We sell hand tools to home users through building-supplies stores and need a corded impact drill for our own range.
Customers drill wood, steel and light masonry at home, and often have one drill for all of it.

1. Volume is 200,000 a year. Factory cost should be no more than 18 euros, packed without bits.
2. It runs on 230 V, 50 Hz, with a rated input of 500 W. Many sockets have no earth, so it must be safe without one to IEC 62841-1 and have a CEE 7/17 plug. A 100 N pull on the lead must not reach the connections.
3. No-load speed is at least 2,500 rpm, adjustable while drilling, and reversible.
4. It holds round shanks from 2 to 13 mm. Replacement chucks in our stores have a 1/2-20 UNF thread, and must fit.
5. For masonry it gives at least 40,000 blows a minute at no-load speed. The blows can be switched off, and stay off when the user leans on the drill. Allow for 200 N of feed in both modes.
6. Bits jam. A torque of 10 N m at the bit must break nothing.
7. The nose fits drill stands with a 43 mm clamp. A second handle suits left- and right-handed users, is set without tools, and holds the same 10 N m.
8. A depth stop adjusts over at least 100 mm and takes a 100 N push at any setting.
9. Mass is no more than 2 kg, with lead and second handle.
10. To work between wall studs, it is no longer than 320 mm from the closed chuck to the back, without a bit.
11. It is used indoors and dry, but brick dust falls on it in overhead work. It should last 50 running hours, in spells of up to 10 minutes.

---

**What the bit asks of the drive**

I start at the bit. A 500 W universal motor gives its power near 15,000 rpm under load and runs up to 29,000 rpm free. At 60 % efficiency its torque is 300 W / 1,571 rad/s = 0.19 N m. The free speed must come down to at least 2,500 rpm, so I need a ratio of about 10 to 11.

The other loads come straight from the brief: 200 N of feed along the spindle, 10 N m when a bit jams, 100 N on the depth stop, and 10 N m on the second handle, which I take as 100 N at 100 mm from the spindle's axis.

Two gear stages would be the comfortable way to 10:1, but they add a shaft, two gears and their bearings, and 18 euros leaves little room for those. One stage with a ten-tooth pinion needs a wheel of 104 teeth, almost 90 mm across at module 0.8. So I take a motor whose shaft ends in a five-tooth helical pinion, with a 52-tooth wheel on the spindle. That gives 10.4:1, a wheel 44.75 mm across and shafts 24.3 mm apart. Module 1 would make the wheel 56 mm. With a 20 degree helix the axial pitch is 7.35 mm, so the 8.5 mm face always has teeth overlapping. A jam puts 10 N m / 22.1 mm = 450 N on the teeth.

The free spindle speed is 29,000 / 10.4 = 2,790 rpm, and rated torque at the spindle is about 2 N m.

**Fitting it between studs**

The spindle lies above the motor and parallel to it. A D-shaped handle behind the motor would need some 70 mm of finger room and grip behind a tail that stands 184 mm from the collar's front face. With 72.5 mm of chuck in front, that makes 327 mm, which is too long. A pistol grip under the rear of the motor brings the total to about 286 mm.

The housing is two shells of flame-retardant glass-filled nylon, 2.5 mm thick, split along the spindle's plane. The motor alone weighs 680 g, and the same shells in aluminium would weigh twice as much and work against the insulation. Nine screws enter from the right into bosses of the left shell, and a lip aligns the rims.

Plastic ribs can hold a motor, but I don't trust them with the gear centres. One die-cast aluminium support therefore carries the spindle's rear bush and the rotor's front ball bearing, with both seats machined in one set-up.

**Blows that can be switched off**

The spindle must turn and also slide, so it runs in plain oil-soaked bushes, 12 mm at the front and 8 mm at the rear. A ball bearing would need a sliding fit as well. The wheel has 16 ramps on its rear face, and a fixed ratchet on the support has 16 more. Pressure on the bit moves the spindle back by up to 1.8 mm against a light spring. The ramps then climb 0.7 mm and drop, 16 × 2,790 = 44,600 times a minute at no-load speed. Without pressure the spring holds the teeth 1.1 mm apart.

To switch the blows off I could draw the fixed ratchet back with a cam, but then the part that takes the blows needs a guide and a lock. I stop the spindle instead. A 5 mm ball sits in its tail, and behind it a steel strip slides sideways by 5 mm. In one position a 6 mm hole lets the ball through. In the other, solid steel stops it after 0.3 mm. The strip has 0.1 mm of float, which leaves 0.7 mm between the teeth. I estimate that 200 N of feed flexes the shells enough to bring this down to about 0.4 mm, still to be tested. A sprung ball holds the strip at each end, and a plastic button on each side moves it.

**Carrying a jam**

The spindle is case-hardened 16MnCr5. The wheel is pressed on a 10 mm seat over a 4 mm key ball, between a shoulder and a circlip. At the ball's pocket the torsion section is about 168 mm³, so 10 N m gives 60 MPa. The chuck screws on the 1/2-20 UNF nose, and a left-hand M5 screw keeps it there in reverse. Two flats 14 mm apart take a spanner when the chuck is changed. I choose a keyed chuck because it costs less than a keyless one. Its key snaps into a holder on the cord sleeve.

The handle's split ring closes on the 43 mm collar with an M6 bolt and a wing knob. Holding 10 N m takes 10 / 0.0215 = 465 N of friction, or about 370 N of tension in the ring at a friction of 0.2. One newton metre on the knob gives some 800 N in the bolt. The steel depth rod runs through a box on the ring, where a sprung catch engages its 1.5 mm rack.

**No earth, and dust**

The motor is bought with an insulated armature, and 8 mm separates its commutator from the rear bearing. Both cores of the lead go to a two-pole trigger switch, bought with speed dial, reversing lever and lock button. The suppression capacitor has a 1 Mohm resistor built in. With 0.22 µF the time constant is 0.22 s, so the plug's pins fall from 325 V to under 4 V in a second. A screwed clamp squeezes the 6.4 mm cord to 4.6 mm.

A fan behind the support draws air over brushes and motor and throws it out of slots round its rim. Around the spindle there is only a 0.3 mm gap with grease behind it. A lip seal would cost money and drag.

**Making 200,000**

Shells, handle, catch, fan and small insulators are injection moulded. The shells' ribs have 0.6 degrees of draft, and the vents open along the pull. Wheel, ratchet and front bush are pressed and sintered, which suits shapes along one axis. The wheel is then hobbed, hardened and ground in its bore. The strip is stamped, then case hardened. The spindle is turned, milled, hardened and ground. The depth rod is cut from drawn steel bar, its flat and rack are milled and deburred, and it is blackened. Motor, chuck, switch, bearings, rear bush, lead and fasteners are bought.

**Putting it together**

Fan and rear bearing go on the rotor, which sits in its stator. The support receives ratchet, rear bush, front bearing, detent and strip, and then the rotor. The spindle is loaded from its tail with spring, front bush, circlip, key ball, wheel, second circlip and thrust ball, and is turned into mesh. This drive is laid in the left shell, followed by brush packs, switch, capacitor, chokes and cord. The right shell closes it, and the buttons are pushed on from outside. Chuck, handle and key come last.

**Check against the brief**

1. Cost: not costed; it must be priced, packing included, against the 18 euros. The single gear stage, sintered parts, plain bushes, keyed chuck and moulded shells serve it.
2. Input rests on the bought motor. The CEE 7/17 plug comes moulded on the lead: met. Insulation and the 100 N pull are to be tested.
3. Speed: 2,790 rpm against 2,500 with the motor at 29,000, so met if it still turns 26,000 with fan and gears on, which is to be measured. The switch adjusts and reverses it.
4. Shanks and thread: met, 1.5 to 13 mm against 2 to 13, on 1/2-20 UNF.
5. Blows: 44,600 a minute against 40,000 at no-load speed, met on the same condition; with the motor pulled down to 15,000 rpm it is about 23,000. Staying off and hammering under 200 N are to be tested, and so is wear where the thrust ball spins on the strip.
6. Jam: spindle stress is low, as even tripled by the pocket's notch it is 180 MPa, and 16MnCr5 yields in shear near 340. The motor's overhung pinion must still be worked out in bending, and the whole path is to be tested.
7. The collar is 43 mm: met. The wing knob sets the handle without tools: met. The handle turns all round once the rod is slid clear. Left-handed use: met. If the handle were only turned to point right, the rod would come to lie under the spindle and run into the housing. So a left-handed user puts the handle on back to front, which lays the rod above the spindle, and slides the rod in with its tip forward again. The work then pushes on the other side of the catch's teeth, so they are square on both. The ring's hold is to be tested, as grease on the collar would lower the friction.
8. Depth stop: met, 150 mm against 100, with the handle pointing down or left, or right when it is put on back to front. A cheap moulded rod won't do: in nylon, with a section of about 95 mm⁴ and a modulus of 6,000 MPa, it would bow at π² × 6,000 × 95 / (4 × 213²) = 31 N when fully out. So the rod is steel, with its rack cut across an open flat, as a cutter can't work across the bottom of a channel. At the rack's roots about 26 mm⁴ is left of the 7.5 mm round, and it bows at π² × 210,000 × 26 / (4 × 213²) = 297 N. It weighs some 40 g more than a nylon one and costs more to make. The catch's eight teeth are 0.6 mm thick and 2.4 mm wide, so 100 N shears them at 100 / (8 × 0.6 × 2.4) = 9 MPa from either side. Bending governs: 12.5 N at 0.58 mm up each tooth gives 50 MPa, under half of what moist glass-filled nylon bears.
9. Mass: about 1.87 kg against 2 kg, not shown until motor, chuck and lead, over half of it at assumed masses, are weighed.
10. Length: met, 286 mm against 320.
11. Dust, life and the motor's heat after 10 minutes at rated load are to be tested. Three savings count against the first two: no seal at the spindle, no thrust washers at the front bush, and no rubber cup round the rear bearing. Any that the tests call for must be added.

design.py (build123d, millimetres) builds the pieces and their assembly, and ends with product, the parts list, where each made piece names the folder of its shop programs. Its other words: bodies: what moves as one, the first standing still; joins: how the copies of a body hold; joints: a tree, each at 0 in the pose drawn; after: joints that move first; holds_by: the pair that keeps a setting, or hand, or load; stops: copies that meet at the end of a range; couples: gears, screws, belts and cables; followers: pushed along until they touch; springs: their two ends; cables: drawn only; order: each copy with the way it comes from, and how far; show: about six seconds of the product at work; stands: false if it is held, hung or bolted down; comes_out: pulls right out; yearly: how many are made in a year; spec: the ratings, loads, sizes and flows of such a product; tolerances: datums, sizes and fits that matter, by piece. Part 1 of 2:

FILE: design.py
"""Corded impact drill, 230 V, 500 W, 2,800 rpm, 44,800 blows a minute, with a 13 mm keyed chuck."""
import functools
import math

from build123d import *


# x runs back along the spindle from the collar's face, z up from the spindle's axis, and the shells part at y = 0.
SPINDLE_HEIGHT = 235

# Housing
WALL, DRAFT, RIB, RIB_DRAFT = 2.5, 1.5, 1.5, 0.6
COLLAR_D, COLLAR_L, NOSE_HOLE = 43, 28, 16.6  # the narrow gap round the spindle, with grease packed behind it, keeps dust out
NOSE_MID, BAND_MID, MID = -13, -18, -22  # heights at which nose, band and motor barrel are widest
SLANT = 0.28  # the barrel's rear sections lean back by this much for each mm down
NOSE_ROWS = [(26, 29.5, -32, 25), (40, 30, -40.5, 27.5), (54, 30, -49.5, 29.5), (68, 30.5, -58, 31)]  # x, top, bottom, half width
BAND_ROWS = [(44, 32, -57, 32), (104, 32, -57, 32)]
MOTOR_ROWS = [(75, 28, -56.5, 31), (95, 27.5, -56.5, 31), (115, 27, -56.5, 31), (135, 25, -56.5, 30.5), (155, 22, -54.5, 29), (175, 18, -49, 25.5), (195, 11.5, -42, 20)]
TAIL_ROWS, TAIL_R = [(30, 189), (10, 182.5), (-10, 184), (-30, 191), (-50, 197), (-70, 200)], 32  # z, x of the tail's crown
GRIP_ROWS = [(-28, 156, 186, 15), (-37, 153, 194, 18.5), (-46, 150.5, 199, 20), (-55, 149.5, 201, 19.5), (-64, 150, 203, 18), (-73, 151, 205, 17),
             (-82, 152, 207, 17), (-89, 154, 208.5, 16.5), (-93, 160.5, 209, 16.5), (-98, 165, 210, 16.5), (-107, 167, 211, 16.5),
             (-116, 169, 212, 16.5), (-124, 170.5, 212, 16.5), (-131, 169.5, 212, 17), (-137, 167, 212, 17.5)]  # z, front, back, half width
HEEL_RISE = 9  # the grip's lower edge climbs toward the back
FOOT_TIERS = [[(168.5, -138, 210.5, -129, 16), (169, -142, 210, -133, 16), (176, -147, 208, -140.5, 14.5)],
              [(177, -144, 207, -138, 13), (178, -147, 206.5, -141.5, 13), (183, -153, 205.5, -150, 11)]]  # front x, z, back x, z, half width
BAND = [(55, 40), (78, 40), (86, 8), (101, -62), (63.5, -62), (63.5, -30), (62.5, -7.5), (47, -9.5), (47, 9), (60, 12)]
PANEL_RISE = 4.5
PANEL_TOP = [(93, -4), (153, -3), (166, -31), (160, -34), (103, -34)]
PANEL_BASE = [(82, 4), (157, 4), (174, -34), (152, -47), (95, -47)]
LABEL = [(94, -7.5), (133.5, -7), (145, -33), (105.5, -33.5)]
SIDE_VENT_X, SIDE_VENT_PITCH, SIDE_VENT_W = 139.5, 7, 2.2
FAN_VENTS = [(-2, 9, 69, 68.5), (-24.5, -6.5, 70.5, 69.5), (-45, -29, 71.5, 71)]  # bottom, top, and front edge at each
FAN_VENT_W = 5.5
TOP_VENT_X, TOP_VENT_PITCH, TOP_VENT_W = 138, 14, 6.5
TAIL_DISH = [(165, 8), (165, 30), (178, 30), (178, 12.5), (171, 8)]
HAMMER_SIGN = [(34.5, -5), (39.5, -5), (39.5, -2.5), (45.5, -2.5), (45.5, 1), (39.5, 1), (39.5, 3.5), (34.5, 3.5)]
BACKSTRAP = [(160, -49), (175, -43), (220, -43), (220, -130), (207, -127), (199, -119), (191.5, -77), (177, -65), (160, -60)]
PADS = [[(166, -49), (215, -53), (215, -62.5), (164, -56.5)], [(180, -62), (215, -65), (215, -75.5), (197, -74)]]
PAD_AT, PAD_STEP, PAD_H, PAD_COUNT = (197, -77.5), (2.2, -12), 9.5, 4
LOCK_AT, LOCK_D, DISH = (177, -80), 11, (175, -79.5, 14, 9.5)
SCREWS = [(70, 20), (87, -49.5), (116, 14), (171.5, -4), (192.5, -54), (179.5, -120.5), (201, -117)]  # on the right side
NOSE_SCREWS = [(22.5, 14.5), (22.5, -14.5)]  # under the handle's ring
SCREW_SEAT, SHORT_SEAT, SCREW, SHORT_SCREW = 4.5, 3, (3.9, 16), (3.5, 13)
LIP, LIP_H, PLAY, SHELF_Z = (1.45, 2.35), 1.5, 0.15, 10.5

# Drive, which runs in grease
MODULE, HELIX, PINION_TEETH, GEAR_TEETH, SHIFT, BACKLASH = 0.8, 20, 5, 52, 0.7, 0.05  # the gear is right-handed, so drilling draws the armature against the support
FACE_MODULE = MODULE / math.cos(math.radians(HELIX))
MOTOR_Z, GEAR_TIP = -FACE_MODULE * (PINION_TEETH + GEAR_TEETH) / 2, FACE_MODULE * GEAR_TEETH / 2 + MODULE * (1 - SHIFT)
THREAD_D, THREAD_PITCH, NOSE_X, SHOULDER = 12.7, 1.27, -24, (-8, 4, 16)  # the chuck mount is 1/2-20 UNF; shoulder: from, to, diameter
SPANNER, SPANNER_L = 14, 5.5  # two flats on the shoulder hold the spindle while the chuck is screwed on or off
JOURNAL_D, SEAT_D, TAIL_D, RUNNING, PRESS = 12, 10, 8, 0.04, 0.02
BUSH_X, BUSH_END, BUSH_D, FLANGE_D, FLANGE_FLATS, FLANGE_T = 14, 34, 18, 25, 22, 3
CLIP_T, CLIP_SLOT, FRONT_GROOVE_D, REAR_GROOVE_D = 1, 1.1, 11.5, 9.6  # DIN 471, 12 and 10
GEAR_X, GEAR_W, KEY_BALL, KEY_X = 36, 8.5, 4, 41.5  # the gear slides freely until its keyway has taken the ball, and is pressed from there
RATCHET_TEETH, RATCHET_IN, RATCHET_OUT, RATCHET_LIFT, RATCHET_GAP, RATCHET_STEP, RATCHET_T = 16, 9, 13, 0.7, 1.1, 1.5, 3
LUG_W, LUG_R, SPIGOT_D, SPIGOT_PRESS = 6, 16.5, 17, 0.04  # the ratchet is pressed on the support's spigot, with its lugs between pegs
STROKE = RATCHET_GAP + RATCHET_LIFT
RATCHET_X = GEAR_X + GEAR_W + RATCHET_STEP + RATCHET_LIFT + STROKE
SUPPORT_X, SUPPORT_W, SUPPORT_TOP, SUPPORT_BOTTOM, SUPPORT_PLATE, SUPPORT_BLOCK = RATCHET_X + RATCHET_T, 30, 19, -40, 3.5, 10.5
REAR_BUSH_D, REAR_BUSH_L, BUSH_OVERSIZE, LEAD_IN = 12, 8, 0.03, 0.4  # ISO 2795, r7 outside; pressed flush with the spigot on a sizing pin
SHOE_X, SHOE_T, SHOE_H, SHOE_L, TANG_H, TANG_L, SHOE_TRAVEL, SHOE_HOLE = 57, 1.5, 14, 35, 6, 12, 5, 6
BARB, BARB_L, THRUST_X = 0.35, 4, SHOE_X + SHOE_T + 0.1  # shoe and support bear on the shells' wall at THRUST_X
THRUST_BALL, BALL_POCKET, BALL_GAP, TAIL_LEAD = 5, 4.97, 0.3, 1.2  # the tail is tapered where the ball swells it
SHOE_R, PINION_TIP = 0.5, 3.25
SPINDLE_SPRING = (15.6, 1.2)  # outside, wire; it is light, and it and the front circlip run in grease on the oiled bush
BALL_X = SHOE_X - THRUST_BALL / 2 - BALL_GAP
TAIL_X, STEP_X = BALL_X + 0.7, GEAR_X + GEAR_W + 1.8
DETENT_Y, DETENT_BALL, DETENT_HOLE, DETENT_BORE = 10.7, 3, 2.2, 3.2
DETENT_X = SHOE_X - math.sqrt(DETENT_BALL**2 - DETENT_HOLE**2) / 2
DETENT_SPRING = (2.8, 0.35)  # outside, wire
DETENT_SPRING_L = DETENT_X - SUPPORT_X - math.sqrt(DETENT_BALL**2 - (DETENT_SPRING[0] - 2 * DETENT_SPRING[1]) ** 2) / 2
SHOE_HOLES = [(-SHOE_TRAVEL / 2, SHOE_HOLE), (DETENT_Y - SHOE_TRAVEL / 2, DETENT_HOLE), (DETENT_Y + SHOE_TRAVEL / 2, DETENT_HOLE)]
BUTTON, BUTTON_Y = (11, 10, 10.5), 23.5  # along x, along z, long; its inner end from the shoe's middle
FRONT_BEARING, FRONT_BEARING_X = (8, 22, 7, 12.5), 55  # 608: bore, outside, width, inner ring
REAR_BEARING, REAR_BEARING_X = (6, 19, 6, 10.2), 168  # 626
FRONT_SEAT_D, REAR_SEAT_D, END_FLOAT = 21.985, 18.94, 0.5  # N7 in the support; the shells nip the rear bearing, which has room behind it
RING_BORE = 15  # what lies beside a bearing touches only its outer ring
FAN_X, FAN_D, FAN_W, FAN_BLADES, FAN_EYE = 67, 52, 10, 20, 36
FAN_SEAT, FAN_BORE = 10, 9.9
STACK_X, STACK_L, STATOR_D, STATOR_FLATS, CORE_D, AIR_GAP, COIL_END = 96, 38, 58, 50, 35, 0.4, 11
COMMUTATOR_D, COMMUTATOR_END, CREEPAGE = 20, 5, 8  # reinforced insulation to the rear bearing, IEC 62841-1
BRUSH_X = REAR_BEARING_X - CREEPAGE - COMMUTATOR_END
CARBON, BRUSH_SPRING, TERMINAL_T, TAG_L = (8, 5, 10), 7, 0.6, 13  # a short brush, as the lower one stands on the housing's floor
HOLDER, HOLDER_FLANGE, HOLDER_R, CAP_T = (12, 9), (12, 12, 2.5), 12, 1.4
HOLDER_END = COMMUTATOR_D / 2 + CARBON[2] + BRUSH_SPRING + TERMINAL_T

# Switch and wiring
SWITCH = (167, 192, -91, -62, 17)  # front, back, bottom, top, width
TRIGGER = [(137, -61.5), (156.5, -61.5), (156.5, -89), (143.5, -89), (143.5, -75.5), (139, -75.5), (134, -66)]
LEVER, LEVER_W = [(174, -61.2), (174, -58.7), (134, -58.7), (122, -63), (122.5, -67.5), (126, -68.5), (132, -65), (135, -61.2)], 8
TRIGGER_W, TRIGGER_TRAVEL, DIAL_AT, DIAL_D, DIAL_TURN = 16, 8, (139.5, -82.5), 13, 300
LEVER_AT, LEVER_SWING, LOCK_TRAVEL = (170.5, -61), 10, 2.5
CAPACITOR = (175, 193, -112, -99, 7)
CHOKES, CHOKE_D, CHOKE_L = [(181.5, -27), (182.5, -45.5)], 6, 12
CORD_D, CORD_AT, CORD_TILT = 6.4, (194, -151.5), 7.5
CLAMP_AT, CLAMP_PITCH, CLAMP_GAP, CLAMP_T = (191.5, -132), 16, 4.6, SHORT_SEAT
CLAMP_SCREWS = [(CLAMP_AT[0] + way * CLAMP_PITCH / 2, CLAMP_AT[1]) for way in (-1, 1)]
SLEEVE_NECK, SLEEVE_FLATS = 11.5, 9  # the flats keep the sleeve from turning
SLEEVE_L, SLEEVE_D, SLEEVE_YAW, KEY_AT, KEY_LUG = 37, (14, 10.5), 20, (-18, -19.5), (26, 3.5)
PLUG_X, PLUG_D, PLUG_L, PLUG_NOSE, PLUG_BODY, PLUG_PIN = 320, 38.5, 62, (36.8, 17.5), 38, (4.8, 19, 19, 8)  # pin: diameter, length, spacing, root

# Chuck, 1.5 to 13 mm
CHUCK_FRONT, CHUCK_NOSE_D, CHUCK_D, CHUCK_TEETH_X, KEY_HOLE_X, KEY_HOLE_D = -62, 28, 38, -42, -48, 6
SLEEVE_TEETH, KEY_TEETH = 30, 11  # a bevel pair, whose cones meet where a key hole crosses the chuck's axis
JAW_D, JAW_L, JAW_ANGLE, JAW_TIP, GRIP_MIN, GRIP_MAX, CHUCK_TURNS = 6.5, 28, 17, -72.5, 1.5, 13, 6
JAW_TRAVEL = (GRIP_MAX - GRIP_MIN) / 2 / math.sin(math.radians(JAW_ANGLE))
CHUCK_GROOVES, CHUCK_WAIST, JAW_TURN = (-29.5, -21), 0.4, -13
CHUCK_WEB, CHUCK_SCREW = (NOSE_X - 4, NOSE_X - 1), (5, 16)
KEY_SHANK, KEY_BAR, KEY_TURN = 8, (5, 57, 9.5), 13  # bar: diameter, length, ahead of the lug

# Side handle, about the middle of its ring
HANDLE_X, RING_W, RING_D, SLIT = 16, 20, 59, 4
NECK = [(-19.5, -15), (19.5, -15), (15, -50), (-15, -50)]
BOX, BOX_W, BOX_R, BOX_EDGE = [(-12, 24), (-41, 21.5), (-46.5, 12), (-42, -1), (-17, -19), (-5, -8)], 22, 4, 0.9
SEAM_W, SEAM_H = 1.2, 0.4
LEG_POCKET, LEG_WALL = [(5.2, -25), (15, -21), (12, -47.8), (5.2, -47.8)], 3
LEG_FOOT = [(way * x, z) for way in (1, -1) for x, z in [(9.4, -42.5), (10.2, -45.3), (11.6, -46.9), (14, -48.2), (14, -49.5)][::way]]  # blends the fixed leg into the flange
GRIP_ROOF, GRIP_WEB, GRIP_WEB_L = -51, 3, 20  # a web carries the leg's inner wall on into the grip
RING_POCKETS = [(-50, 10), (14, 78), (82, 147), (199, 228)]  # degrees from +y
BOX_POCKETS = [[(-22.8, 9), (-22.8, 20.2), (-15.5, 20.8)], [(-22.6, -7.5), (-28.5, -7.5), (-22.6, -12)]]
HANDLE_GRIP = [(13.2, -54), (13.4, -66), (14, -80), (15, -102), (15.4, -128), (14.4, -151)]  # radius, z
HANDLE_TOP, HANDLE_END, HANDLE_FLANGE_D, HANDLE_FOOT_D = -46.5, -163, 50, 37
BOLT_Z, BOLT_D, BOLT_L, KNOB_Y, KNOB_H, KNOB_SPAN, KNOB_HUB, KNOB_TURN, NUT_Y = -34.5, 6, 50, -18, 21, 32, 15, 32, 10
HEXAGON, BOLT_HEAD = 10, KNOB_H - 6.5
WINDOW = (14, -25.5, -5, 18.8)  # width, back, floor, roof
CATCH_PIVOT, CATCH_PIN, CATCH_SWING = (-29.5, 10.5), (3, 20), 11  # the catch rocks on a pin, ISO 2338: diameter, length
CATCH_SPRING, CATCH_WIRE, SPRING_SINK = (1.5, 4, 10.5), 0.5, 1  # spring: z, diameter, fitted length
CATCH_FACE, CATCH_POCKET = [(-43.5, WINDOW[3] - 0.5), (-45, 12), (-44.5, 4.5), (-51, -0.5), (-51, -3.2)], [(-37.5, -0.5), (-37.5, 5.5), (-41.5, 5.5), (-42, 3), (-46.5, -0.5)]
ROD_AT, ROD_D, ROD_X, ROD_L = (-38, 12), 7.5, -58, 235
RIDGE_W, RACK_PITCH, RACK_ROOT, RACK_DEPTH, CATCH_TEETH = 2.6, 1.5, 0.2, 1.1, 8  # the rack is cut across a flat under the rod, and a ridge on the catch carries its teeth
CATCH_TOOTH = [(0, 0), (0.02, 0.8), (0.2, RACK_DEPTH), (0.4, RACK_DEPTH), (0.58, 0.8), (0.6, 0)]  # square on both sides, as the handle also goes on back to front; pointed for a lead-in
RACK_GAP = [(-0.3, 0), (0, 0.3), (0.02, RACK_DEPTH), (0.68, RACK_DEPTH), (0.7, 0.3), (1, 0)]
FORK_W, ROD_TRAVEL = ROD_D + 0.4, 150

LOW = (Align.CENTER, Align.CENTER, Align.MIN)
ALONG_X = Rot(0, 90, 0)
CORD_PLACE = Pos(CORD_AT[0], 0, CORD_AT[1]) * Rot(0, -CORD_TILT, 0)


def tan(degrees):
    return math.tan(math.radians(degrees))


def inset(points, by):
    """The polygon with each side moved inward."""
    ps = [Vector(*p) for p in points]
    turn = math.copysign(1, sum(a.cross(b).Z for a, b in zip(ps, ps[1:] + ps[:1])))
    normals = [Vector(0, 0, turn).cross(b - a).normalized() for a, b in zip(ps, ps[1:] + ps[:1])]
    return [tuple(p + (m + n) * (by / (1 + m.dot(n))))[:2] for p, m, n in zip(ps, normals[-1:] + normals, normals)]


def outline(points, plane, r=0):
    wire = Wire.make_polygon(points)
    return plane * (wire.fillet_2d(r, wire.vertices()) if r else wire)


def prism(points, start=0, end=40, draft=DRAFT, r=0, plane=Plane.XZ):
    """A polygon drawn from start to end along the plane's normal, narrowing by the draft."""
    by = tan(draft) * abs(end - start)
    return Solid.make_loft([outline(points, plane.offset(start), r), outline(inset(points, by), plane.offset(end), r and r - by)], ruled=True)


def rect(x0, x1, z0, z1):
    return [(x0, z0), (x1, z0), (x1, z1), (x0, z1)]


def peg(at, d, start, end, draft=0, plane=Plane.XZ):
    """A round pin from start to end along the plane's normal, narrowing by the draft."""
    base = Plane(plane.from_local_coords((*at, start)), plane.x_dir, plane.z_dir * math.copysign(1, end - start))
    length = abs(end - start)
    return Solid.make_cone(d / 2, d / 2 - tan(draft) * length, length, base) if draft else Solid.make_cylinder(d / 2, length, base)


def turned(profile):
    """A profile of (radius, z) revolved about z."""
    return Solid.revolve(Face(outline(profile, Plane.XZ)), 360, Axis.Z)


def seat(d, x0, x1, z=0):
    return peg((0, z), d, x0, x1, plane=Plane.YZ)


# ---------------------------------------------------------------- housing
def section(ax, az, bx, bz, w, widest, powers):
    """Half an outline from seam point a to seam point b, w wide at that fraction of the way; powers: 2 is elliptic, 3 is full."""
    a, b = Vector(ax, 0, az), Vector(bx, 0, bz)
    mid, quarters = a + (b - a) * widest, []
    for end, n in zip((a, b), powers):
        rays = [(math.cos(t), math.sin(t)) for t in (math.radians(18 * k) for k in range(1, 5))]
        spots = [(c / (r := (c**n + s**n) ** (1 / n)), s / r) for c, s in rays]
        quarters.append([end, *(mid + (end - mid) * (c * (1 - 0.02 * s)) - Vector(0, w * s, 0) for c, s in spots)])
    lean = (b - a).normalized() * tan(2 * DRAFT)
    ways = [(Vector(0, way, 0) + lean).normalized() * (w * math.pi / 10) for way in (-1, 1)]
    curve = Edge.make_spline([*quarters[0], mid - Vector(0, w, 0), *quarters[1][::-1]], ways, parameters=list(range(11)), scale=False)
    return Wire([curve, Edge.make_line(b, a)])


def inward(rows, t):
    """Rows of (place, high, low, half width) with the skin moved in by t."""
    out = []
    for k, row in enumerate(rows):
        p, q = rows[max(k - 1, 0)], rows[min(k + 1, len(rows) - 1)]
        by = [t * math.hypot(1, (q[i] - p[i]) / (q[0] - p[0])) for i in (1, 2, 3)]
        way = math.copysign(1, row[1] - row[2])
        out.append((row[0], row[1] - way * by[0], row[2] + way * by[1], row[3] - by[2]))
    return out


def barrel(rows, t, slant=0, mid=MID):
    return Solid.make_loft([section(x - slant * top, top, x - slant * low, low, w, (top - mid) / (top - low), (2.4, 3)) for x, top, low, w in inward(rows, t)])


@functools.cache
def motor_barrel(t):
    return barrel(MOTOR_ROWS, t, SLANT)


@functools.cache
def tailed_barrel(t):
    crown = [Plane.XY.offset(z) * Pos(x - TAIL_R, 1.5) * Wire.make_circle(TAIL_R - t) for z, x in TAIL_ROWS]
    beyond = Solid.make_box(80, 50, 96, Plane((TAIL_ROWS[1][1] - TAIL_R + 8, -45, -68))).cut(Solid.make_loft(crown))
    return motor_barrel(t).cut(beyond)


@functools.cache
def grip(t):
    above, heel = GRIP_ROWS[-2:]
    floor = [b + (a - b) * max(t, 0) / (above[0] - heel[0]) for a, b in zip(above, heel)]
    sections = []
    for z, front, back, w in inward([*GRIP_ROWS[:-1], floor], t):
        rise = HEEL_RISE * max(0, (GRIP_ROWS[9][0] - z) / (GRIP_ROWS[9][0] - GRIP_ROWS[-1][0])) / 2
        sections.append(section(front, z - rise, back, z + rise, w, 0.52, (2.5, 2.4)))
    return Solid.make_loft(sections)


def foot(t):
    tiers = []
    for tier in FOOT_TIERS:
        rows = [(ax + 1.2 * t, az + t, bx - t, bz + t, w - t) for ax, az, bx, bz, w in tier]
        tiers.append(Solid.make_loft([section(*row, 0.52, (2.5, 2.4)) for row in rows], ruled=True))
    return tiers


def panel(t):
    levels = [(inset(PANEL_BASE, 0.6 * t), 5), (PANEL_BASE, 24), (PANEL_TOP, 35.5)]
    wires = [outline(inset(p, 0.6 * t) if k else inset(p, -0.5), Plane.XZ.offset(y - 0.8 * t + 2 * (k == 2))) for k, (p, y) in enumerate(levels)]
    return Solid.make_loft(wires, ruled=True) & motor_barrel(t - PANEL_RISE)


@functools.cache
def form(t):
    """The left half of the housing, with its skin moved in by t."""
    with BuildPart() as half:
        add(seat(COLLAR_D - 2 * t, -1, COLLAR_L + 2 + t) & prism(rect(t, 60, -30, 30), draft=1))
        add(barrel(NOSE_ROWS, t, mid=NOSE_MID) & prism(rect(COLLAR_L - 0.4 + t, 65.2 + t, -70, 50), draft=1))
        add(barrel(BAND_ROWS, t, mid=BAND_MID) & prism(inset(BAND, t)))
        add(tailed_barrel(t))
        add(panel(t))
        add(grip(t))
        add(foot(t))
    return half.part


def rib(x0, x1, z0=-62, z1=40, below=-1):
    return prism(rect(x0, x1, z0, z1), below, 40, -RIB_DRAFT)


def nest(x0, x1, z0, z1, width):
    """Room for a box of that width, which lies in the parting plane."""
    return prism(rect(x0, x1, z0, z1), width / 2, -2, -RIB_DRAFT)


def window(points, depth, r=0):
    return prism(points, depth, 40, -DRAFT, r)

def side_vent(x):
    """A bowed slot in the side panel."""
    spine = [(x, -7), (x + 7, -19.5), (x + 11.5, -32)]
    wires = []
    for y, half in ((22, SIDE_VENT_W / 2 - 0.25), (38, SIDE_VENT_W / 2 + 0.25)):
        front, back = ([Vector(px + way * half, -y, pz + 0.4 * way * half) for px, pz in spine] for way in (-1, 1))
        wires.append(Wire([Edge.make_three_point_arc(*front), Edge.make_line(front[2], back[2]), Edge.make_three_point_arc(*back[::-1]), Edge.make_line(back[0], front[0])]))
    return Solid.make_loft(wires, ruled=True)

@functools.cache
def skin():
    """The outside that both shells share."""
    corners = [(PAD_AT[0] + k * PAD_STEP[0], PAD_AT[1] + k * PAD_STEP[1]) for k in range(PAD_COUNT)]
    pads = PADS + [[(x, z), (x + 20, z + 1), (x + 22, z + 1 - PAD_H), (x + 2, z - PAD_H)] for x, z in corners]
    grooves = [rect(x, x + TOP_VENT_W, 8, 30) for x in (TOP_VENT_X, TOP_VENT_X + TOP_VENT_PITCH)] + [TAIL_DISH]
    with BuildPart() as half:
        add(form(0))
        add(grip(-0.7) & prism(BACKSTRAP))
        add(grip(-1.8) & Compound([prism(pad, r=2.2) for pad in pads]))
        add(prism(LABEL, 29, 40, -DRAFT, 3).cut(motor_barrel(0.8 - PANEL_RISE)), mode=Mode.SUBTRACT)
        add([prism(groove, -1, 30, -DRAFT).cut(motor_barrel(0.5)) for groove in grooves], mode=Mode.SUBTRACT)
    return half.part


def vents():
    """What passes through the wall of both shells."""
    x, (long, high, _) = SHOE_X + SHOE_T / 2, BUTTON
    fan = [window([(low, z0), (low + FAN_VENT_W, z0), (top + FAN_VENT_W, z1), (top, z1)], 17) for z0, z1, low, top in FAN_VENTS]
    top = [window(rect(x + 1.5, x + TOP_VENT_W - 1.5, 11 - k, 18 - 2.5 * k), 3) for k, x in enumerate((TOP_VENT_X, TOP_VENT_X + TOP_VENT_PITCH))]
    button = prism(rect(x - long / 2 - 0.2, x + long / 2 + 0.2, -high / 2 - 0.2, high / 2 + 0.2), (SHOE_L + SHOE_TRAVEL) / 2 - 0.5, 40, -RIB_DRAFT)
    return [*fan, *top, button, *(side_vent(SIDE_VENT_X + k * SIDE_VENT_PITCH) for k in range(3))]


def sleeve_neck():
    return peg((0, 0), SLEEVE_NECK, -3, 6, plane=Plane.XY) & prism(rect(-SLEEVE_FLATS / 2, SLEEVE_FLATS / 2, -5, 8), -8, 8, 0)


def openings():
    """Notches in the rim, for spindle, trigger and cord."""
    (x, low), top = TRIGGER[2], LEVER[1][1] + 0.5
    trigger = prism([(125, top), (125, low - 4), (x + 1, low - 4), (x + 1, low - 0.4), (x + 6, low - 0.4), (x + 6, top)], TRIGGER_W / 2 + 0.4, -5, -1)
    return [seat(NOSE_HOLE, -3, 6), trigger, CORD_PLACE * sleeve_neck()]


@functools.cache
def ribbed_room():
    """The inside, less the ribs that seat drive, motor and switch."""
    flange, stack, stack_end, bearing_end = BUSH_X + FLANGE_T, STACK_X - PLAY, STACK_X + STACK_L + PLAY, REAR_BEARING_X + REAR_BEARING[2] + END_FLOAT
    wall_x, baffle = FRONT_BEARING_X + FRONT_BEARING[2] + PLAY, FAN_X + FAN_W + 1
    tunnel = [SHOE_X + SHOE_T / 2 + way * (BUTTON[0] / 2 + 0.2 + RIB) for way in (-1, 1)]
    plates = [rib(BUSH_X - RIB, BUSH_X), rib(flange, flange + WALL), rib(COLLAR_L - WALL, COLLAR_L),
              rib(SUPPORT_X - RIB, SUPPORT_X + RIB), rib(THRUST_X, wall_x - 0.5, z0=-10), rib(wall_x - 1.2, wall_x + 1.8, z1=-7.5),
              rib(*tunnel, -SHOE_H / 2, SHOE_H / 2, (SHOE_L + SHOE_TRAVEL) / 2), rib(wall_x - 1, tunnel[1], -SHOE_H / 2, SHOE_H / 2, (SHOE_L + SHOE_TRAVEL) / 2 - 2),
              rib(wall_x - 1, baffle + 1, SHELF_Z, SHELF_Z + RIB), rib(wall_x - 1, tunnel[1], -8, -6),  # these two brace the thrust wall
              rib(baffle, baffle + RIB), rib(stack - RIB, stack), rib(stack_end, stack_end + RIB),
              rib(STACK_X + 6, STACK_X + 6 + RIB), rib(stack_end - 6 - RIB, stack_end - 6),
              *(rib(x0, x1, MOTOR_Z - 11, MOTOR_Z + 11) for x0, x1 in ((REAR_BEARING_X - RIB, REAR_BEARING_X + 1), (bearing_end, bearing_end + 2))),
              *(rib(REAR_BEARING_X, bearing_end + 1, MOTOR_Z + z - WALL / 2, MOTOR_Z + z + WALL / 2) for z in (-9.5, 0, 9.5))]  # these cradle the rear bearing's whole width
    room = [seat(BUSH_D, 5, BUSH_END), seat(FLANGE_D + 0.4, BUSH_X, flange) & nest(5, 25, -FLANGE_FLATS / 2, FLANGE_FLATS / 2, 30),
            nest(SUPPORT_X - 4, SUPPORT_X + 1, SUPPORT_BOTTOM + 2, SUPPORT_TOP - 1.5, SUPPORT_W - 3), nest(SUPPORT_X, SHOE_X, SUPPORT_BOTTOM, SUPPORT_TOP, SUPPORT_W),
            nest(SHOE_X - 1, THRUST_X, -SHOE_H / 2 - PLAY, SHOE_H / 2 + PLAY, SHOE_L + SHOE_TRAVEL),
            nest(SHOE_X - 1, THRUST_X, -SUPPORT_BLOCK, SUPPORT_BLOCK, SUPPORT_W), seat(4, SHOE_X, THRUST_X + 0.8),
            seat(FRONT_BEARING[1] + 7, SHOE_X - 1, wall_x, MOTOR_Z), seat(16, SHOE_X, FAN_X, MOTOR_Z), seat(FAN_EYE, FAN_X + 5, FAN_X + 18, MOTOR_Z),
            seat(STATOR_D - 6, STACK_X - 4, stack_end + 4, MOTOR_Z), seat(STATOR_D, stack, stack_end, MOTOR_Z) & nest(80, 150, -60, 10, STATOR_FLATS),
            seat(REAR_SEAT_D, REAR_BEARING_X - PLAY, bearing_end, MOTOR_Z), seat(RING_BORE, REAR_BEARING_X - 3, bearing_end + 0.7, MOTOR_Z)]
    for way in (1, -1):
        plates.append(rib(BUSH_X - 1, flange + 1, *sorted((way * FLANGE_FLATS / 2, way * (FLANGE_FLATS / 2 + RIB)))))
        span = lambda a, b: sorted((MOTOR_Z + way * a, MOTOR_Z + way * b))
        reach = lambda a, b: sorted((BRUSH_X + way * a, BRUSH_X + way * b))
        half, under, over = HOLDER[0] / 2, HOLDER_END - HOLDER_FLANGE[2] - CAP_T, HOLDER_END + CAP_T
        stop = half + CAP_T + PLAY  # keeps the brush cap from sliding off
        plates += [rib(*reach(-half - RIB, end), *span(r, r + RIB)) for r, end in ((HOLDER_R + 2, half + RIB), (under - RIB, stop + 1), (over, stop + 1))]
        plates.append(rib(*reach(stop, stop + RIB), *span(under - RIB - 0.2, over + RIB + 0.2)))
        room += [nest(*reach(-half, half), *span(HOLDER_R, under + 1), HOLDER[1]),
                 nest(*reach(-half - 2, stop), *span(under, over), HOLDER_FLANGE[1] + 2 * CAP_T + 0.4)]
    x0, x1, z0, z1, width = SWITCH
    plates += [rib(x, x + RIB, z0 - WALL, z1 + WALL, 5.5) for x in (x0 + 2, x1 - 4)] + [rib(x0 - 2, x1 + 2, z, z + RIB, 5.5) for z in (z0 + 1, z1 - 8)]
    room.append(nest(x0 - PLAY, x1 + PLAY, z0 - PLAY, z1 + PLAY, width + PLAY))
    for x0, x1, z0, z1, width in [CAPACITOR] + [(x - CHOKE_D / 2, x + CHOKE_D / 2, z - CHOKE_L / 2, z + CHOKE_L / 2, CHOKE_D) for x, z in CHOKES]:
        x, z = (x0 + x1 - RIB) / 2, (z0 + z1 - RIB) / 2
        plates += [rib(x, x + RIB, z0 - 2, z1 + 2, 1.2), rib(x0 - 3, x1 + 2, z, z + RIB, 1.2)]
        room.append(nest(x0, x1, z0, z1, width))
    with BuildPart() as web:
        add(plates)
        add(room, mode=Mode.SUBTRACT)
    return form(WALL).cut(*web.solids())


def lip(outer, inner, start, end):
    """A band that follows the rim, between two distances from its outer edge."""
    rims = [form(t).faces().filter_by(Plane.XZ).sort_by(Axis.Y)[-1].outer_wire() for t in (outer, inner)]
    return Solid.extrude(Pos(0, -start, 0) * Face(rims[0], rims[1:]), (0, start - end, 0))


def shell_parts(left):
    """Outside, hollow, windows and the lip (left) or its groove (right) of a shell, all drawn on the left side."""
    screws = [(at, SCREW[0], SCREW_SEAT) for at in SCREWS] + [(at, SHORT_SCREW[0], SHORT_SEAT) for at in NOSE_SCREWS]
    windows = vents()
    with BuildPart() as outside:
        add(skin())
        if left:
            dish = [Plane.XZ.offset(y) * Pos(*DISH[:2]) * Rot(0, 0, 10) * Wire.make_ellipse(DISH[2] + grow, DISH[3] + grow) for y, grow in ((8, -0.5), (22, 0.3))]
            add(Solid.make_loft(dish, ruled=True).cut(grip(1.2)), mode=Mode.SUBTRACT)
            add(barrel(NOSE_ROWS, -0.9, mid=NOSE_MID) & prism(HAMMER_SIGN, 20, 32))
            windows.append(peg(LOCK_AT, LOCK_D + 0.8, 10, 30, -1))
    with BuildPart() as hollow:
        add(ribbed_room())
        if left:
            screws += [(at, SHORT_SCREW[0], SHORT_SEAT) for at in CLAMP_SCREWS]
            bosses = [peg(at, 2 * d, -1, 40, -RIB_DRAFT).cut(peg(at, 0.83 * d, -1, 40, 0.55)) for at, d, _ in screws]
            saddle = rib(CLAMP_SCREWS[0][0] + 2.5, CLAMP_SCREWS[1][0] - 2.5, CLAMP_AT[1] - 1, CLAMP_AT[1] + 1, CLAMP_GAP / 2)
            add([*bosses, saddle], mode=Mode.SUBTRACT)
            rim = lip(*LIP, 0, -LIP_H).cut(*openings())
        else:
            ties = [rib(x - 4, x, *sorted((z, 1.5 * z))) for x, z in NOSE_SCREWS]
            add([peg(at, 2 * d + 2.8, -1, 40, -RIB_DRAFT) for at, d, _ in screws] + ties, mode=Mode.SUBTRACT)
            windows += [peg(at, d + 0.3, -1, floor + 1).fuse(peg(at, 2 * d, floor, 40, -RIB_DRAFT)) for at, d, floor in screws]
            rim = lip(LIP[0] - PLAY, WALL + 0.7, -1, LIP_H + PLAY)
    return outside.part, hollow.part, windows, rim


def make_shell(left):
    outside, hollow, windows, rim = shell_parts(left)
    with BuildPart() as shell:
        add(outside)
        add(hollow, mode=Mode.SUBTRACT)
        add(windows + openings(), mode=Mode.SUBTRACT)
        add(rim, mode=Mode.ADD if left else Mode.SUBTRACT)
        if not left:
            mirror(about=Plane.XZ, mode=Mode.REPLACE)
    return shell.part


def make_left_shell():
    return make_shell(True)


def make_right_shell():
    return make_shell(False)


# ---------------------------------------------------------------- drive; round pieces lie along z, which is the drill's x
def gear_outline(teeth, shift, tip):
    """The cross section of helical involute teeth of 20 degrees, one of them on +x."""
    pitch = FACE_MODULE * teeth / 2
    base, root = pitch / math.hypot(1, tan(20) * FACE_MODULE / MODULE), pitch - MODULE * (1.25 - shift)
    involute = lambda r: math.tan(a := math.acos(min(base / r, 1))) - a
    half = lambda r: (FACE_MODULE * (math.pi / 2 + 2 * shift * tan(20)) - BACKLASH) / (2 * pitch) + involute(pitch) - involute(r)
    at = lambda r, a: (r * math.cos(a), r * math.sin(a))
    radii, step, edges = [base + (tip - base) * (k / 5) ** 1.5 for k in range(6)], 2 * math.pi / teeth, []
    for a in (k * step for k in range(teeth)):
        rise, fall = ([at(r, a + way * half(r)) for r in radii] for way in (-1, 1))
        gap = Edge.make_three_point_arc(fall[0], at(root, a + step / 2), at(base, a + step - half(base)))
        edges += [Edge.make_spline(rise), Edge.make_line(rise[-1], fall[-1]), Edge.make_spline(fall[::-1]), gap]
    return Face(Wire(edges))


def lead(teeth):
    return math.pi * FACE_MODULE * teeth / tan(HELIX)


def helical(teeth, shift, tip, start, end, hand):
    """Teeth from z = start to end; hand is 1 for right and -1 for left."""
    twist = hand * 360 / lead(teeth)
    return Pos(0, 0, start) * Rot(0, 0, twist * start) * Solid.extrude_linear_with_rotation(gear_outline(teeth, shift, tip), (0, 0, 0), (0, 0, end - start), twist * (end - start))


def ratchet_teeth():
    """A ring of ramps on z = 0; each climbs over two thirds of its pitch."""
    ramp = [(-7, -0.3), (-7, 0), (8, RATCHET_LIFT), (9.5, RATCHET_LIFT), (12.5, 0), (12.5, -0.3)]  # degrees, height
    tooth = Solid.make_loft([Wire.make_polygon([(r, r * tan(a), h) for a, h in ramp]) for r in (RATCHET_IN - 1, RATCHET_OUT + 1)], ruled=True)
    tooth &= turned([(RATCHET_IN, -0.3), (RATCHET_OUT - 0.3, -0.3), (RATCHET_OUT - 0.5, 1), (RATCHET_IN + 0.2, 1)])
    return [Rot(0, 0, 360 * k / RATCHET_TEETH) * tooth for k in range(RATCHET_TEETH)]


def gear_seat():
    """Radius and place along the gear's seat: a press fit, a lead-in and a sliding pilot."""
    return [((SEAT_D + PRESS) / 2, KEY_X), ((SEAT_D - PRESS) / 2, KEY_X + 1)]


def spindle_profile():
    """Radius and place, from nose to tail."""
    (x0, x1, d), thread = SHOULDER, THREAD_D / 2
    journal, tail, ((gear, _), (pilot, _)) = (JOURNAL_D - RUNNING) / 2, (TAIL_D - RUNNING) / 2, gear_seat()
    groove = lambda r, floor, x: [(r, x), (floor / 2, x), (floor / 2, x + CLIP_SLOT), (r, x + CLIP_SLOT)]
    return [(thread - 1, NOSE_X), (thread, NOSE_X + 1), (thread, x0 - 2.5), (thread - 1, x0 - 2.5), (thread - 1, x0), (d / 2 - 0.5, x0), (d / 2, x0 + 0.5), (d / 2, x1),
            *groove(journal, JOURNAL_D - 0.4, x1)[1:], *groove(journal, FRONT_GROOVE_D, BUSH_END), (journal, GEAR_X),
            *groove(gear, SEAT_D - 0.4, GEAR_X)[1:], *gear_seat(), *groove(pilot, REAR_GROOVE_D, GEAR_X + GEAR_W), (pilot, STEP_X - 0.2), (pilot - 0.2, STEP_X),
            *groove(tail, TAIL_D - 0.4, STEP_X)[1:], (tail, TAIL_X - TAIL_LEAD), (tail - 0.4, TAIL_X)]


def drilled(d, depth):
    """A drilled hole down from z = 0, to the tip of its 118 degree point."""
    return turned([(0, 1), (d / 2, 1), (d / 2, d / 2 / tan(59) - depth), (0, -depth)])


def ball_seat(ball):
    """How far the point of its pocket lies under a ball's centre."""
    return ball / 2 / math.sin(math.radians(59))


def make_spindle():
    with BuildPart() as spindle:
        add(turned([(0, NOSE_X), *spindle_profile(), (0, TAIL_X)]))
        add(Pos(0, 0, NOSE_X) * Rot(180, 0, 0) * drilled(CHUCK_SCREW[0] - 0.8, CHUCK_SCREW[1] + 2), mode=Mode.SUBTRACT)
        with Locations((0, 0, NOSE_X)):
            Cylinder(CHUCK_SCREW[0] / 2, CHUCK_SCREW[1] - 2, align=LOW, mode=Mode.SUBTRACT)  # M5 for the chuck screw
        add(Pos(0, 0, TAIL_X) * drilled(BALL_POCKET, TAIL_X - BALL_X + ball_seat(THRUST_BALL)), mode=Mode.SUBTRACT)
        add(Pos(-SEAT_D / 2, 0, KEY_X) * Rot(0, -90, 0) * drilled(KEY_BALL + 0.1, ball_seat(KEY_BALL)), mode=Mode.SUBTRACT)
        with Locations((0, 0, SHOULDER[0])), GridLocations(SPANNER + 2, 1, 2, 1):
            Box(2, SHOULDER[2], SPANNER_L, align=LOW, mode=Mode.SUBTRACT)
    return spindle.part


def make_gear(stock=0, hobbed=True):
    with BuildPart() as gear:
        add(helical(GEAR_TEETH, -SHIFT, GEAR_TIP, 0, GEAR_W, 1) if hobbed else Solid.make_cylinder(GEAR_TIP, GEAR_W))
        with BuildSketch():
            Circle(SEAT_D / 2 - stock)
            with Locations((-SEAT_D / 2, 0)):
                Circle(KEY_BALL / 2 + 0.05)  # keyway for the ball
        extrude(amount=GEAR_W, mode=Mode.SUBTRACT)
        add(turned([(RATCHET_IN - 0.4, GEAR_W), (RATCHET_OUT + 0.2, GEAR_W), (RATCHET_OUT, GEAR_W + RATCHET_STEP), (RATCHET_IN - 0.2, GEAR_W + RATCHET_STEP)]))
        with Locations((0, 0, GEAR_W + RATCHET_STEP)):
            add(ratchet_teeth())
    return gear.part


def make_ratchet(stock=0):
    with BuildPart() as ratchet:
        with BuildSketch() as disc:
            Circle(RATCHET_OUT)
            Rectangle(2 * LUG_R, LUG_W)
            fillet(disc.vertices(), 0.5)
            Circle(SPIGOT_D / 2 - stock, mode=Mode.SUBTRACT)
        extrude(amount=-RATCHET_T)
        add(ratchet_teeth())
    return ratchet.part


def make_front_bush():
    with BuildPart() as bush:
        with BuildSketch():
            Circle(FLANGE_D / 2)
            Rectangle(FLANGE_FLATS, FLANGE_D, mode=Mode.INTERSECT)  # flats keep it from turning
        extrude(amount=FLANGE_T)
        Cylinder(BUSH_D / 2, BUSH_END - BUSH_X, align=LOW)
        Cylinder(JOURNAL_D / 2, BUSH_END - BUSH_X, align=LOW, mode=Mode.SUBTRACT)
    return bush.part


def make_support(bored=True):
    """Its front face lies on x = 0, the spindle on its x axis."""
    side, back, floor = SUPPORT_W / 2, THRUST_X - SUPPORT_X, SHOE_X - 0.2 - SUPPORT_X
    boss = FRONT_BEARING_X + FRONT_BEARING[2] - SUPPORT_X
    with BuildPart() as support:
        add(prism(rect(-side, side, SUPPORT_BOTTOM, SUPPORT_TOP), 0, SUPPORT_PLATE, 2.5, 3, Plane.YZ))
        add(prism(rect(0.5 - side, side - 0.5, -SUPPORT_BLOCK, SUPPORT_BLOCK), 1, back, 2.5, 1.5, Plane.YZ))
        add(peg((0, MOTOR_Z), FRONT_BEARING[1] + 6.8, 1, boss, 2, Plane.YZ))
        add(prism(rect(-20, 20, -SHOE_H / 2 - 0.1, SHOE_H / 2 + 0.1), floor, back + 1, -6, plane=Plane.YZ), mode=Mode.SUBTRACT)  # the shoe's channel
        add([peg((y * (LUG_W / 2 + 2.1), z * (LUG_R - 1.6)), 4, 0, -2.5, 4, Plane.YZ) for y in (-1, 1) for z in (-1, 1)])  # pegs beside the ratchet's lugs
        add(peg((0, MOTOR_Z), 16.5, 0, boss, -4, Plane.YZ), mode=Mode.SUBTRACT)
        if bored:
            r = (SPIGOT_D + SPIGOT_PRESS) / 2
            add(ALONG_X * turned([(0, 0), (r, 0), (r, LEAD_IN - RATCHET_T), (r - LEAD_IN, -RATCHET_T), (0, -RATCHET_T)]))
            add([seat(REAR_BUSH_D, -RATCHET_T, boss), seat(FRONT_SEAT_D, FRONT_BEARING_X - SUPPORT_X, boss, MOTOR_Z), peg((DETENT_Y, 0), DETENT_BORE, 0, boss, plane=Plane.YZ),
                 peg((0, MOTOR_Z), FRONT_SEAT_D + 2 * LEAD_IN, boss, boss - 1, 45, Plane.YZ)], mode=Mode.SUBTRACT)
    return support.part


def shoe_outline():
    """Along x lies the way it slides; the barbs of its tangs bite into the buttons."""
    end, tip = SHOE_L / 2, SHOE_L / 2 + TANG_L
    edge = [(tip, TANG_H / 2 - BARB), (tip - BARB_L, TANG_H / 2 + BARB), (tip - BARB_L - BARB, TANG_H / 2), (end, TANG_H / 2), (end, SHOE_H / 2)]
    half = [(x, -y) for x, y in edge[::-1]] + edge
    return half + [(-x, -y) for x, y in half]

def make_shoe():
    with BuildPart() as shoe:
        with BuildSketch():
            add(Face(outline(shoe_outline(), Plane.XY, SHOE_R)))
            for x, d in SHOE_HOLES:
                with Locations((x, 0)):
                    Circle(d / 2, mode=Mode.SUBTRACT)
        extrude(amount=SHOE_T)
    return shoe.part


def make_button():
    """Its open end lies on z = 0."""
    long, high, deep = BUTTON
    with BuildPart() as button:
        add(prism(rect(-long / 2, long / 2, -high / 2, high / 2), 0, deep, 0.6, 1, Plane.XY))
        chamfer(button.faces().sort_by(Axis.Z)[-1].edges(), 0.6)
        Box(SHOE_T - 0.1, TANG_H + 0.1, SHOE_L / 2 + TANG_L - BUTTON_Y, align=LOW, mode=Mode.SUBTRACT)  # grips the shoe's tang
        add(prism(rect(-0.65, 0.65, -2.2, 2.2), 0, deep - 2, 0.6, plane=Plane.XY), mode=Mode.SUBTRACT)
        add([prism(rect(x - 0.9, x + 0.9, -3.3, 3.3), 0, deep - 2.5, 1, plane=Plane.XY) for x in (-3.1, 3.1)], mode=Mode.SUBTRACT)
    return button.part


def make_fan(bore=FAN_BORE, draft=0):
    with BuildPart() as fan:
        add(turned([(0, 0), (FAN_D / 2, 0), (FAN_D / 2, 2), (FAN_SEAT / 2 + 2.7, 2), (FAN_SEAT / 2 + 2.5, FAN_W), (0, FAN_W)]))
        add(peg((0, 0), bore, FAN_W, 0, draft, Plane.XY), mode=Mode.SUBTRACT)
        with PolarLocations(0, FAN_BLADES):
            add(prism(rect(15, FAN_D / 2 - 0.3, -0.7, 0.7), 1, FAN_W, 0.7, plane=Plane.XY))
    return fan.part


def make_brush_holder():
    """Its flange lies on z = 0, and it points along z at the commutator."""
    long = HOLDER_END - HOLDER_R
    with BuildPart() as holder:
        Box(*HOLDER_FLANGE, align=LOW)
        add(prism(rect(-HOLDER[0] / 2, HOLDER[0] / 2, -HOLDER[1] / 2, HOLDER[1] / 2), HOLDER_FLANGE[2], long, 0.6, plane=Plane.XY))
        add(prism(rect(-CARBON[0] / 2 - 0.1, CARBON[0] / 2 + 0.1, -CARBON[1] / 2 - 0.1, CARBON[1] / 2 + 0.1), long, 0, -0.55, plane=Plane.XY), mode=Mode.SUBTRACT)
        with Locations((HOLDER[0] / 2, 0, 0)):
            Box(5, 3, TERMINAL_T + 0.1, align=LOW, mode=Mode.SUBTRACT)  # for the terminal's tag
    return holder.part


def cap_groove():
    """Room in the cap for the holder's flange and body."""
    (long, wide, thick), neck = HOLDER_FLANGE, HOLDER[1] / 2 + 0.1
    side = [(wide / 2, 0), (wide / 2, thick), (neck, thick), (neck, thick + 2 * CAP_T)]
    return prism(side + [(-y, z) for y, z in side[::-1]], -long / 2, long / 2 + 1, -0.55, plane=Plane.YZ)


def make_brush_cap():
    """It slides over the holder's flange, and its lips take the brush spring's force."""
    long, wide, thick = HOLDER_FLANGE
    with BuildPart() as cap:
        add(prism(rect(-wide / 2 - CAP_T, wide / 2 + CAP_T, -CAP_T, thick + CAP_T), long / 2, -long / 2 - CAP_T, 0.55, plane=Plane.YZ))
        add(cap_groove(), mode=Mode.SUBTRACT)
    return cap.part


def cord_channel():
    return prism([(-CORD_D / 2 - 0.3, -1), (CORD_D / 2 + 0.3, -1), (CORD_D / 2 - 0.6, CLAMP_GAP / 2), (0.6 - CORD_D / 2, CLAMP_GAP / 2)], -25, 25, 0)


def make_cord_clamp():
    """It stands on z = 0 and bridges the cord, which runs along y."""
    with BuildPart() as clamp:
        add(prism(rect(-CLAMP_PITCH / 2 - 3.7, CLAMP_PITCH / 2 + 3.7, -3.7, 3.7), 0, CLAMP_T, 1, 3, Plane.XY))
        add(prism(rect(-4.6, 4.6, -3.4, 3.4), 1, CLAMP_GAP / 2 + WALL, 2, 0.5, Plane.XY))
        add(cord_channel(), mode=Mode.SUBTRACT)
        with GridLocations(CLAMP_PITCH, 1, 2, 1):
            Cylinder(SHORT_SCREW[0] / 2 + 0.15, CLAMP_T, align=LOW, mode=Mode.SUBTRACT)
    return clamp.part


def make_cord_sleeve():
    """The housing's foot lies on z = 0."""
    top, end, bore = SLEEVE_D[0] / 2, SLEEVE_D[1] / 2, CORD_D / 2 + 0.1
    star = [(KEY_AT[0] + r * math.cos(math.pi * k / 8), KEY_AT[1] + r * math.sin(math.pi * k / 8)) for k, r in enumerate((7, KEY_SHANK / 2 - 0.2) * 8)]
    with BuildPart() as sleeve:
        add(turned([(0, -0.1), (top, -0.1), (end, 4.5 - SLEEVE_L), (end + 1, 3.5 - SLEEVE_L), (end + 1, 1.2 - SLEEVE_L), (end, -SLEEVE_L), (0, -SLEEVE_L)]))
        add(Rot(0, 0, -SLEEVE_YAW) * sleeve_neck().split(Plane.XY.offset(WALL + 1), Keep.BOTTOM))
        add(peg((0, 0), 2 * top - 0.6, WALL + 0.2, WALL + 2.7, plane=Plane.XY))
        with BuildSketch(Plane.XZ):
            with Locations(KEY_AT):
                Circle(KEY_LUG[0] / 2)
                Rectangle(-KEY_AT[0], KEY_LUG[0] / 2, align=(Align.MIN, Align.CENTER))
            Polygon(*star, align=None, mode=Mode.SUBTRACT)  # its points grip the key
        extrude(amount=KEY_LUG[1] / 2, both=True)
        Cylinder(bore, 3 * SLEEVE_L, mode=Mode.SUBTRACT)
    return sleeve.part


# ---------------------------------------------------------------- side handle, about the middle of its ring
def both_ways(points, start, end, draft=1, r=0):
    return [prism(points, way * start, way * end, draft, r, Plane.YZ) for way in (1, -1)]


def catch_window():
    wide, back, floor, roof = WINDOW
    return prism(rect(-wide / 2, wide / 2, floor, roof), -back, 60, -0.55)


def spring_seat():
    z, d, _ = CATCH_SPRING
    return peg((0, z), d + 0.6, 1 - WINDOW[1], -WINDOW[1] - SPRING_SINK, 5)


def rod_fork():
    return prism(rect(-10, 10, ROD_AT[0] - FORK_W / 2, ROD_AT[0] + FORK_W / 2 + 0.5), ROD_AT[1] - ROD_D / 2 - 0.2, 45, -0.6, plane=Plane.XY)


def tooth_row(tooth, first, count, width):
    """A row of teeth that stand on z = 0 along x, a pitch apart from first on."""
    ridge = [(first + k * RACK_PITCH + x, z) for k in range(count) for x, z in tooth]
    return Solid.extrude(Face(outline([(first, -0.2), *ridge, (ridge[-1][0], -0.2)], Plane.XZ.offset(width / 2))), (0, width, 0))


def bolt_way():
    """The bolt's hole, and the pocket that its nut is pressed into."""
    r = (HEXAGON - 0.15) / math.sqrt(3)
    corners = [(r * math.cos(a), BOLT_Z + r * math.sin(a)) for a in (math.radians(60 * k + 30) for k in range(6))]
    return [peg((0, BOLT_Z), BOLT_D + 0.6, -NUT_Y, -KNOB_Y + 5, -0.5), prism(corners, -NUT_Y, -25, -0.6)]


def make_side_handle():
    flange, foot, bore = HANDLE_FLANGE_D / 2, HANDLE_FOOT_D / 2, COLLAR_D / 2
    with BuildPart() as handle:
        add([peg((0, 0), RING_D, 0, way * RING_W / 2, 1, Plane.YZ) for way in (1, -1)] + both_ways(NECK, 0, RING_W / 2 - 0.4))
        cheek = BOX_W / 2 - BOX_EDGE
        steps = [(0, 0), (cheek, cheek * tan(1)), (BOX_W / 2, BOX_EDGE)]  # along x, inward
        add([Solid.make_loft([outline(inset(BOX, by), Plane.YZ.offset(way * x), BOX_R - by) for x, by in steps], ruled=True) for way in (1, -1)])
        add([peg((0, 0), RING_D + 2 * SEAM_H, 0, way * SEAM_W / 2, 5, Plane.YZ) for way in (1, -1)])  # the seam round ring and box
        add(both_ways(inset(BOX, -SEAM_H), 0, SEAM_W / 2, 5, BOX_R + SEAM_H))
        add([half & prism(LEG_FOOT, 0, 30, 0) for half in both_ways(NECK, 0, 15)])
        with BuildSketch(Plane.XZ):
            with BuildLine():
                Polyline((0, HANDLE_TOP), (14, HANDLE_TOP - 1.2), (flange - 0.7, HANDLE_TOP - 3), (flange, HANDLE_TOP - 3.8), (flange - 0.7, HANDLE_TOP - 4.6), (15.5, HANDLE_TOP - 4.9))
                RadiusArc((15.5, HANDLE_TOP - 4.9), HANDLE_GRIP[0], -2.5)
                Spline(*HANDLE_GRIP)
                Polyline(HANDLE_GRIP[-1], (15.6, HANDLE_END + 11), (15.8, HANDLE_END + 5), (foot - 0.5, HANDLE_END + 3.8), (foot, HANDLE_END + 2),
                         (foot - 0.7, HANDLE_END), (0, HANDLE_END), (0, HANDLE_TOP))
            make_face()
        revolve(axis=Axis.Z)
        pockets = [p for way in (1, -1) for p in both_ways([(way * y, z) for y, z in LEG_POCKET], LEG_WALL / 2, 30, -1, 2)]
        add([pocket.cut(peg((0, BOLT_Z), BOLT_D + 6.6, -20, 20)) for pocket in pockets], mode=Mode.SUBTRACT)
        add([peg((0, BOLT_Z), KNOB_HUB, -KNOB_Y - 3.5, -KNOB_Y), peg((0, BOLT_Z), KNOB_HUB + 1.5, 2.5 - NUT_Y, KNOB_Y)])
        add([peg((0, 0), 2 * bore, 0, way * 15, -0.55, Plane.YZ) for way in (1, -1)] + both_ways(rect(-SLIT / 2, SLIT / 2, HANDLE_TOP - 1.5, -10), 0, 30, -1, 1.7), mode=Mode.SUBTRACT)
        add(both_ways(rect(0, flange, HANDLE_TOP - 1.5, HANDLE_TOP + 0.5), 0, 30, -1), mode=Mode.SUBTRACT)  # frees the nut's leg, so that the bolt draws the ring shut
        add(peg(CATCH_PIVOT, CATCH_PIN[0] - 0.1, -15, 15, plane=Plane.YZ), mode=Mode.SUBTRACT)
        groove = ALONG_X * turned([(bore + 2.9, 3 - RING_W / 2), (RING_D / 2 - 2.9, 3 - RING_W / 2), (RING_D / 2 - 2.5, 15), (bore + 2.5, 15)])
        for a, b in RING_POCKETS:  # the ring is cored from behind
            wedge = [(0, 0), *((60 * math.cos(math.radians(t)), 60 * math.sin(math.radians(t))) for t in (a, (a + b) / 2, b))]
            add(groove & prism(wedge, -10, 16, -1, plane=Plane.YZ), mode=Mode.SUBTRACT)
        add([prism(pocket, 3 - RING_W / 2, 15, -0.6, 0.5, Plane.YZ) for pocket in BOX_POCKETS], mode=Mode.SUBTRACT)
        add([peg(ROD_AT, ROD_D + 0.3, way * 6, way * 15, -0.6, Plane.YZ) for way in (1, -1)] + [catch_window(), spring_seat(), *bolt_way(), grip_core()], mode=Mode.SUBTRACT)
    return handle.part


def grip_core():
    half, y = GRIP_WEB / 2, -(SLIT + LEG_WALL) / 2
    web = prism(rect(-15, 15, y - half, y + half), GRIP_ROOF + 1, GRIP_ROOF - GRIP_WEB_L, 0.8, plane=Plane.XY)
    return turned([(0, GRIP_ROOF), (9.8, GRIP_ROOF), (10.5, GRIP_ROOF - 0.7), (12.5, HANDLE_END), (0, HANDLE_END)]).cut(web)


def make_bolt():
    """ISO 4017, M6."""
    with BuildPart() as bolt:
        with BuildSketch():
            RegularPolygon(HEXAGON / 2, 6, major_radius=False)
        extrude(amount=4)
        add(turned([(0, 0), (BOLT_D / 2, 0), (BOLT_D / 2, 0.6 - BOLT_L), (BOLT_D / 2 - 0.6, -BOLT_L), (0, -BOLT_L)]))
    return bolt.part


def make_nut():
    """ISO 4032, M6."""
    with BuildPart() as nut:
        with BuildSketch():
            RegularPolygon(HEXAGON / 2, 6, major_radius=False)
            Circle(BOLT_D / 2, mode=Mode.SUBTRACT)
        extrude(amount=5.2)
    return nut.part
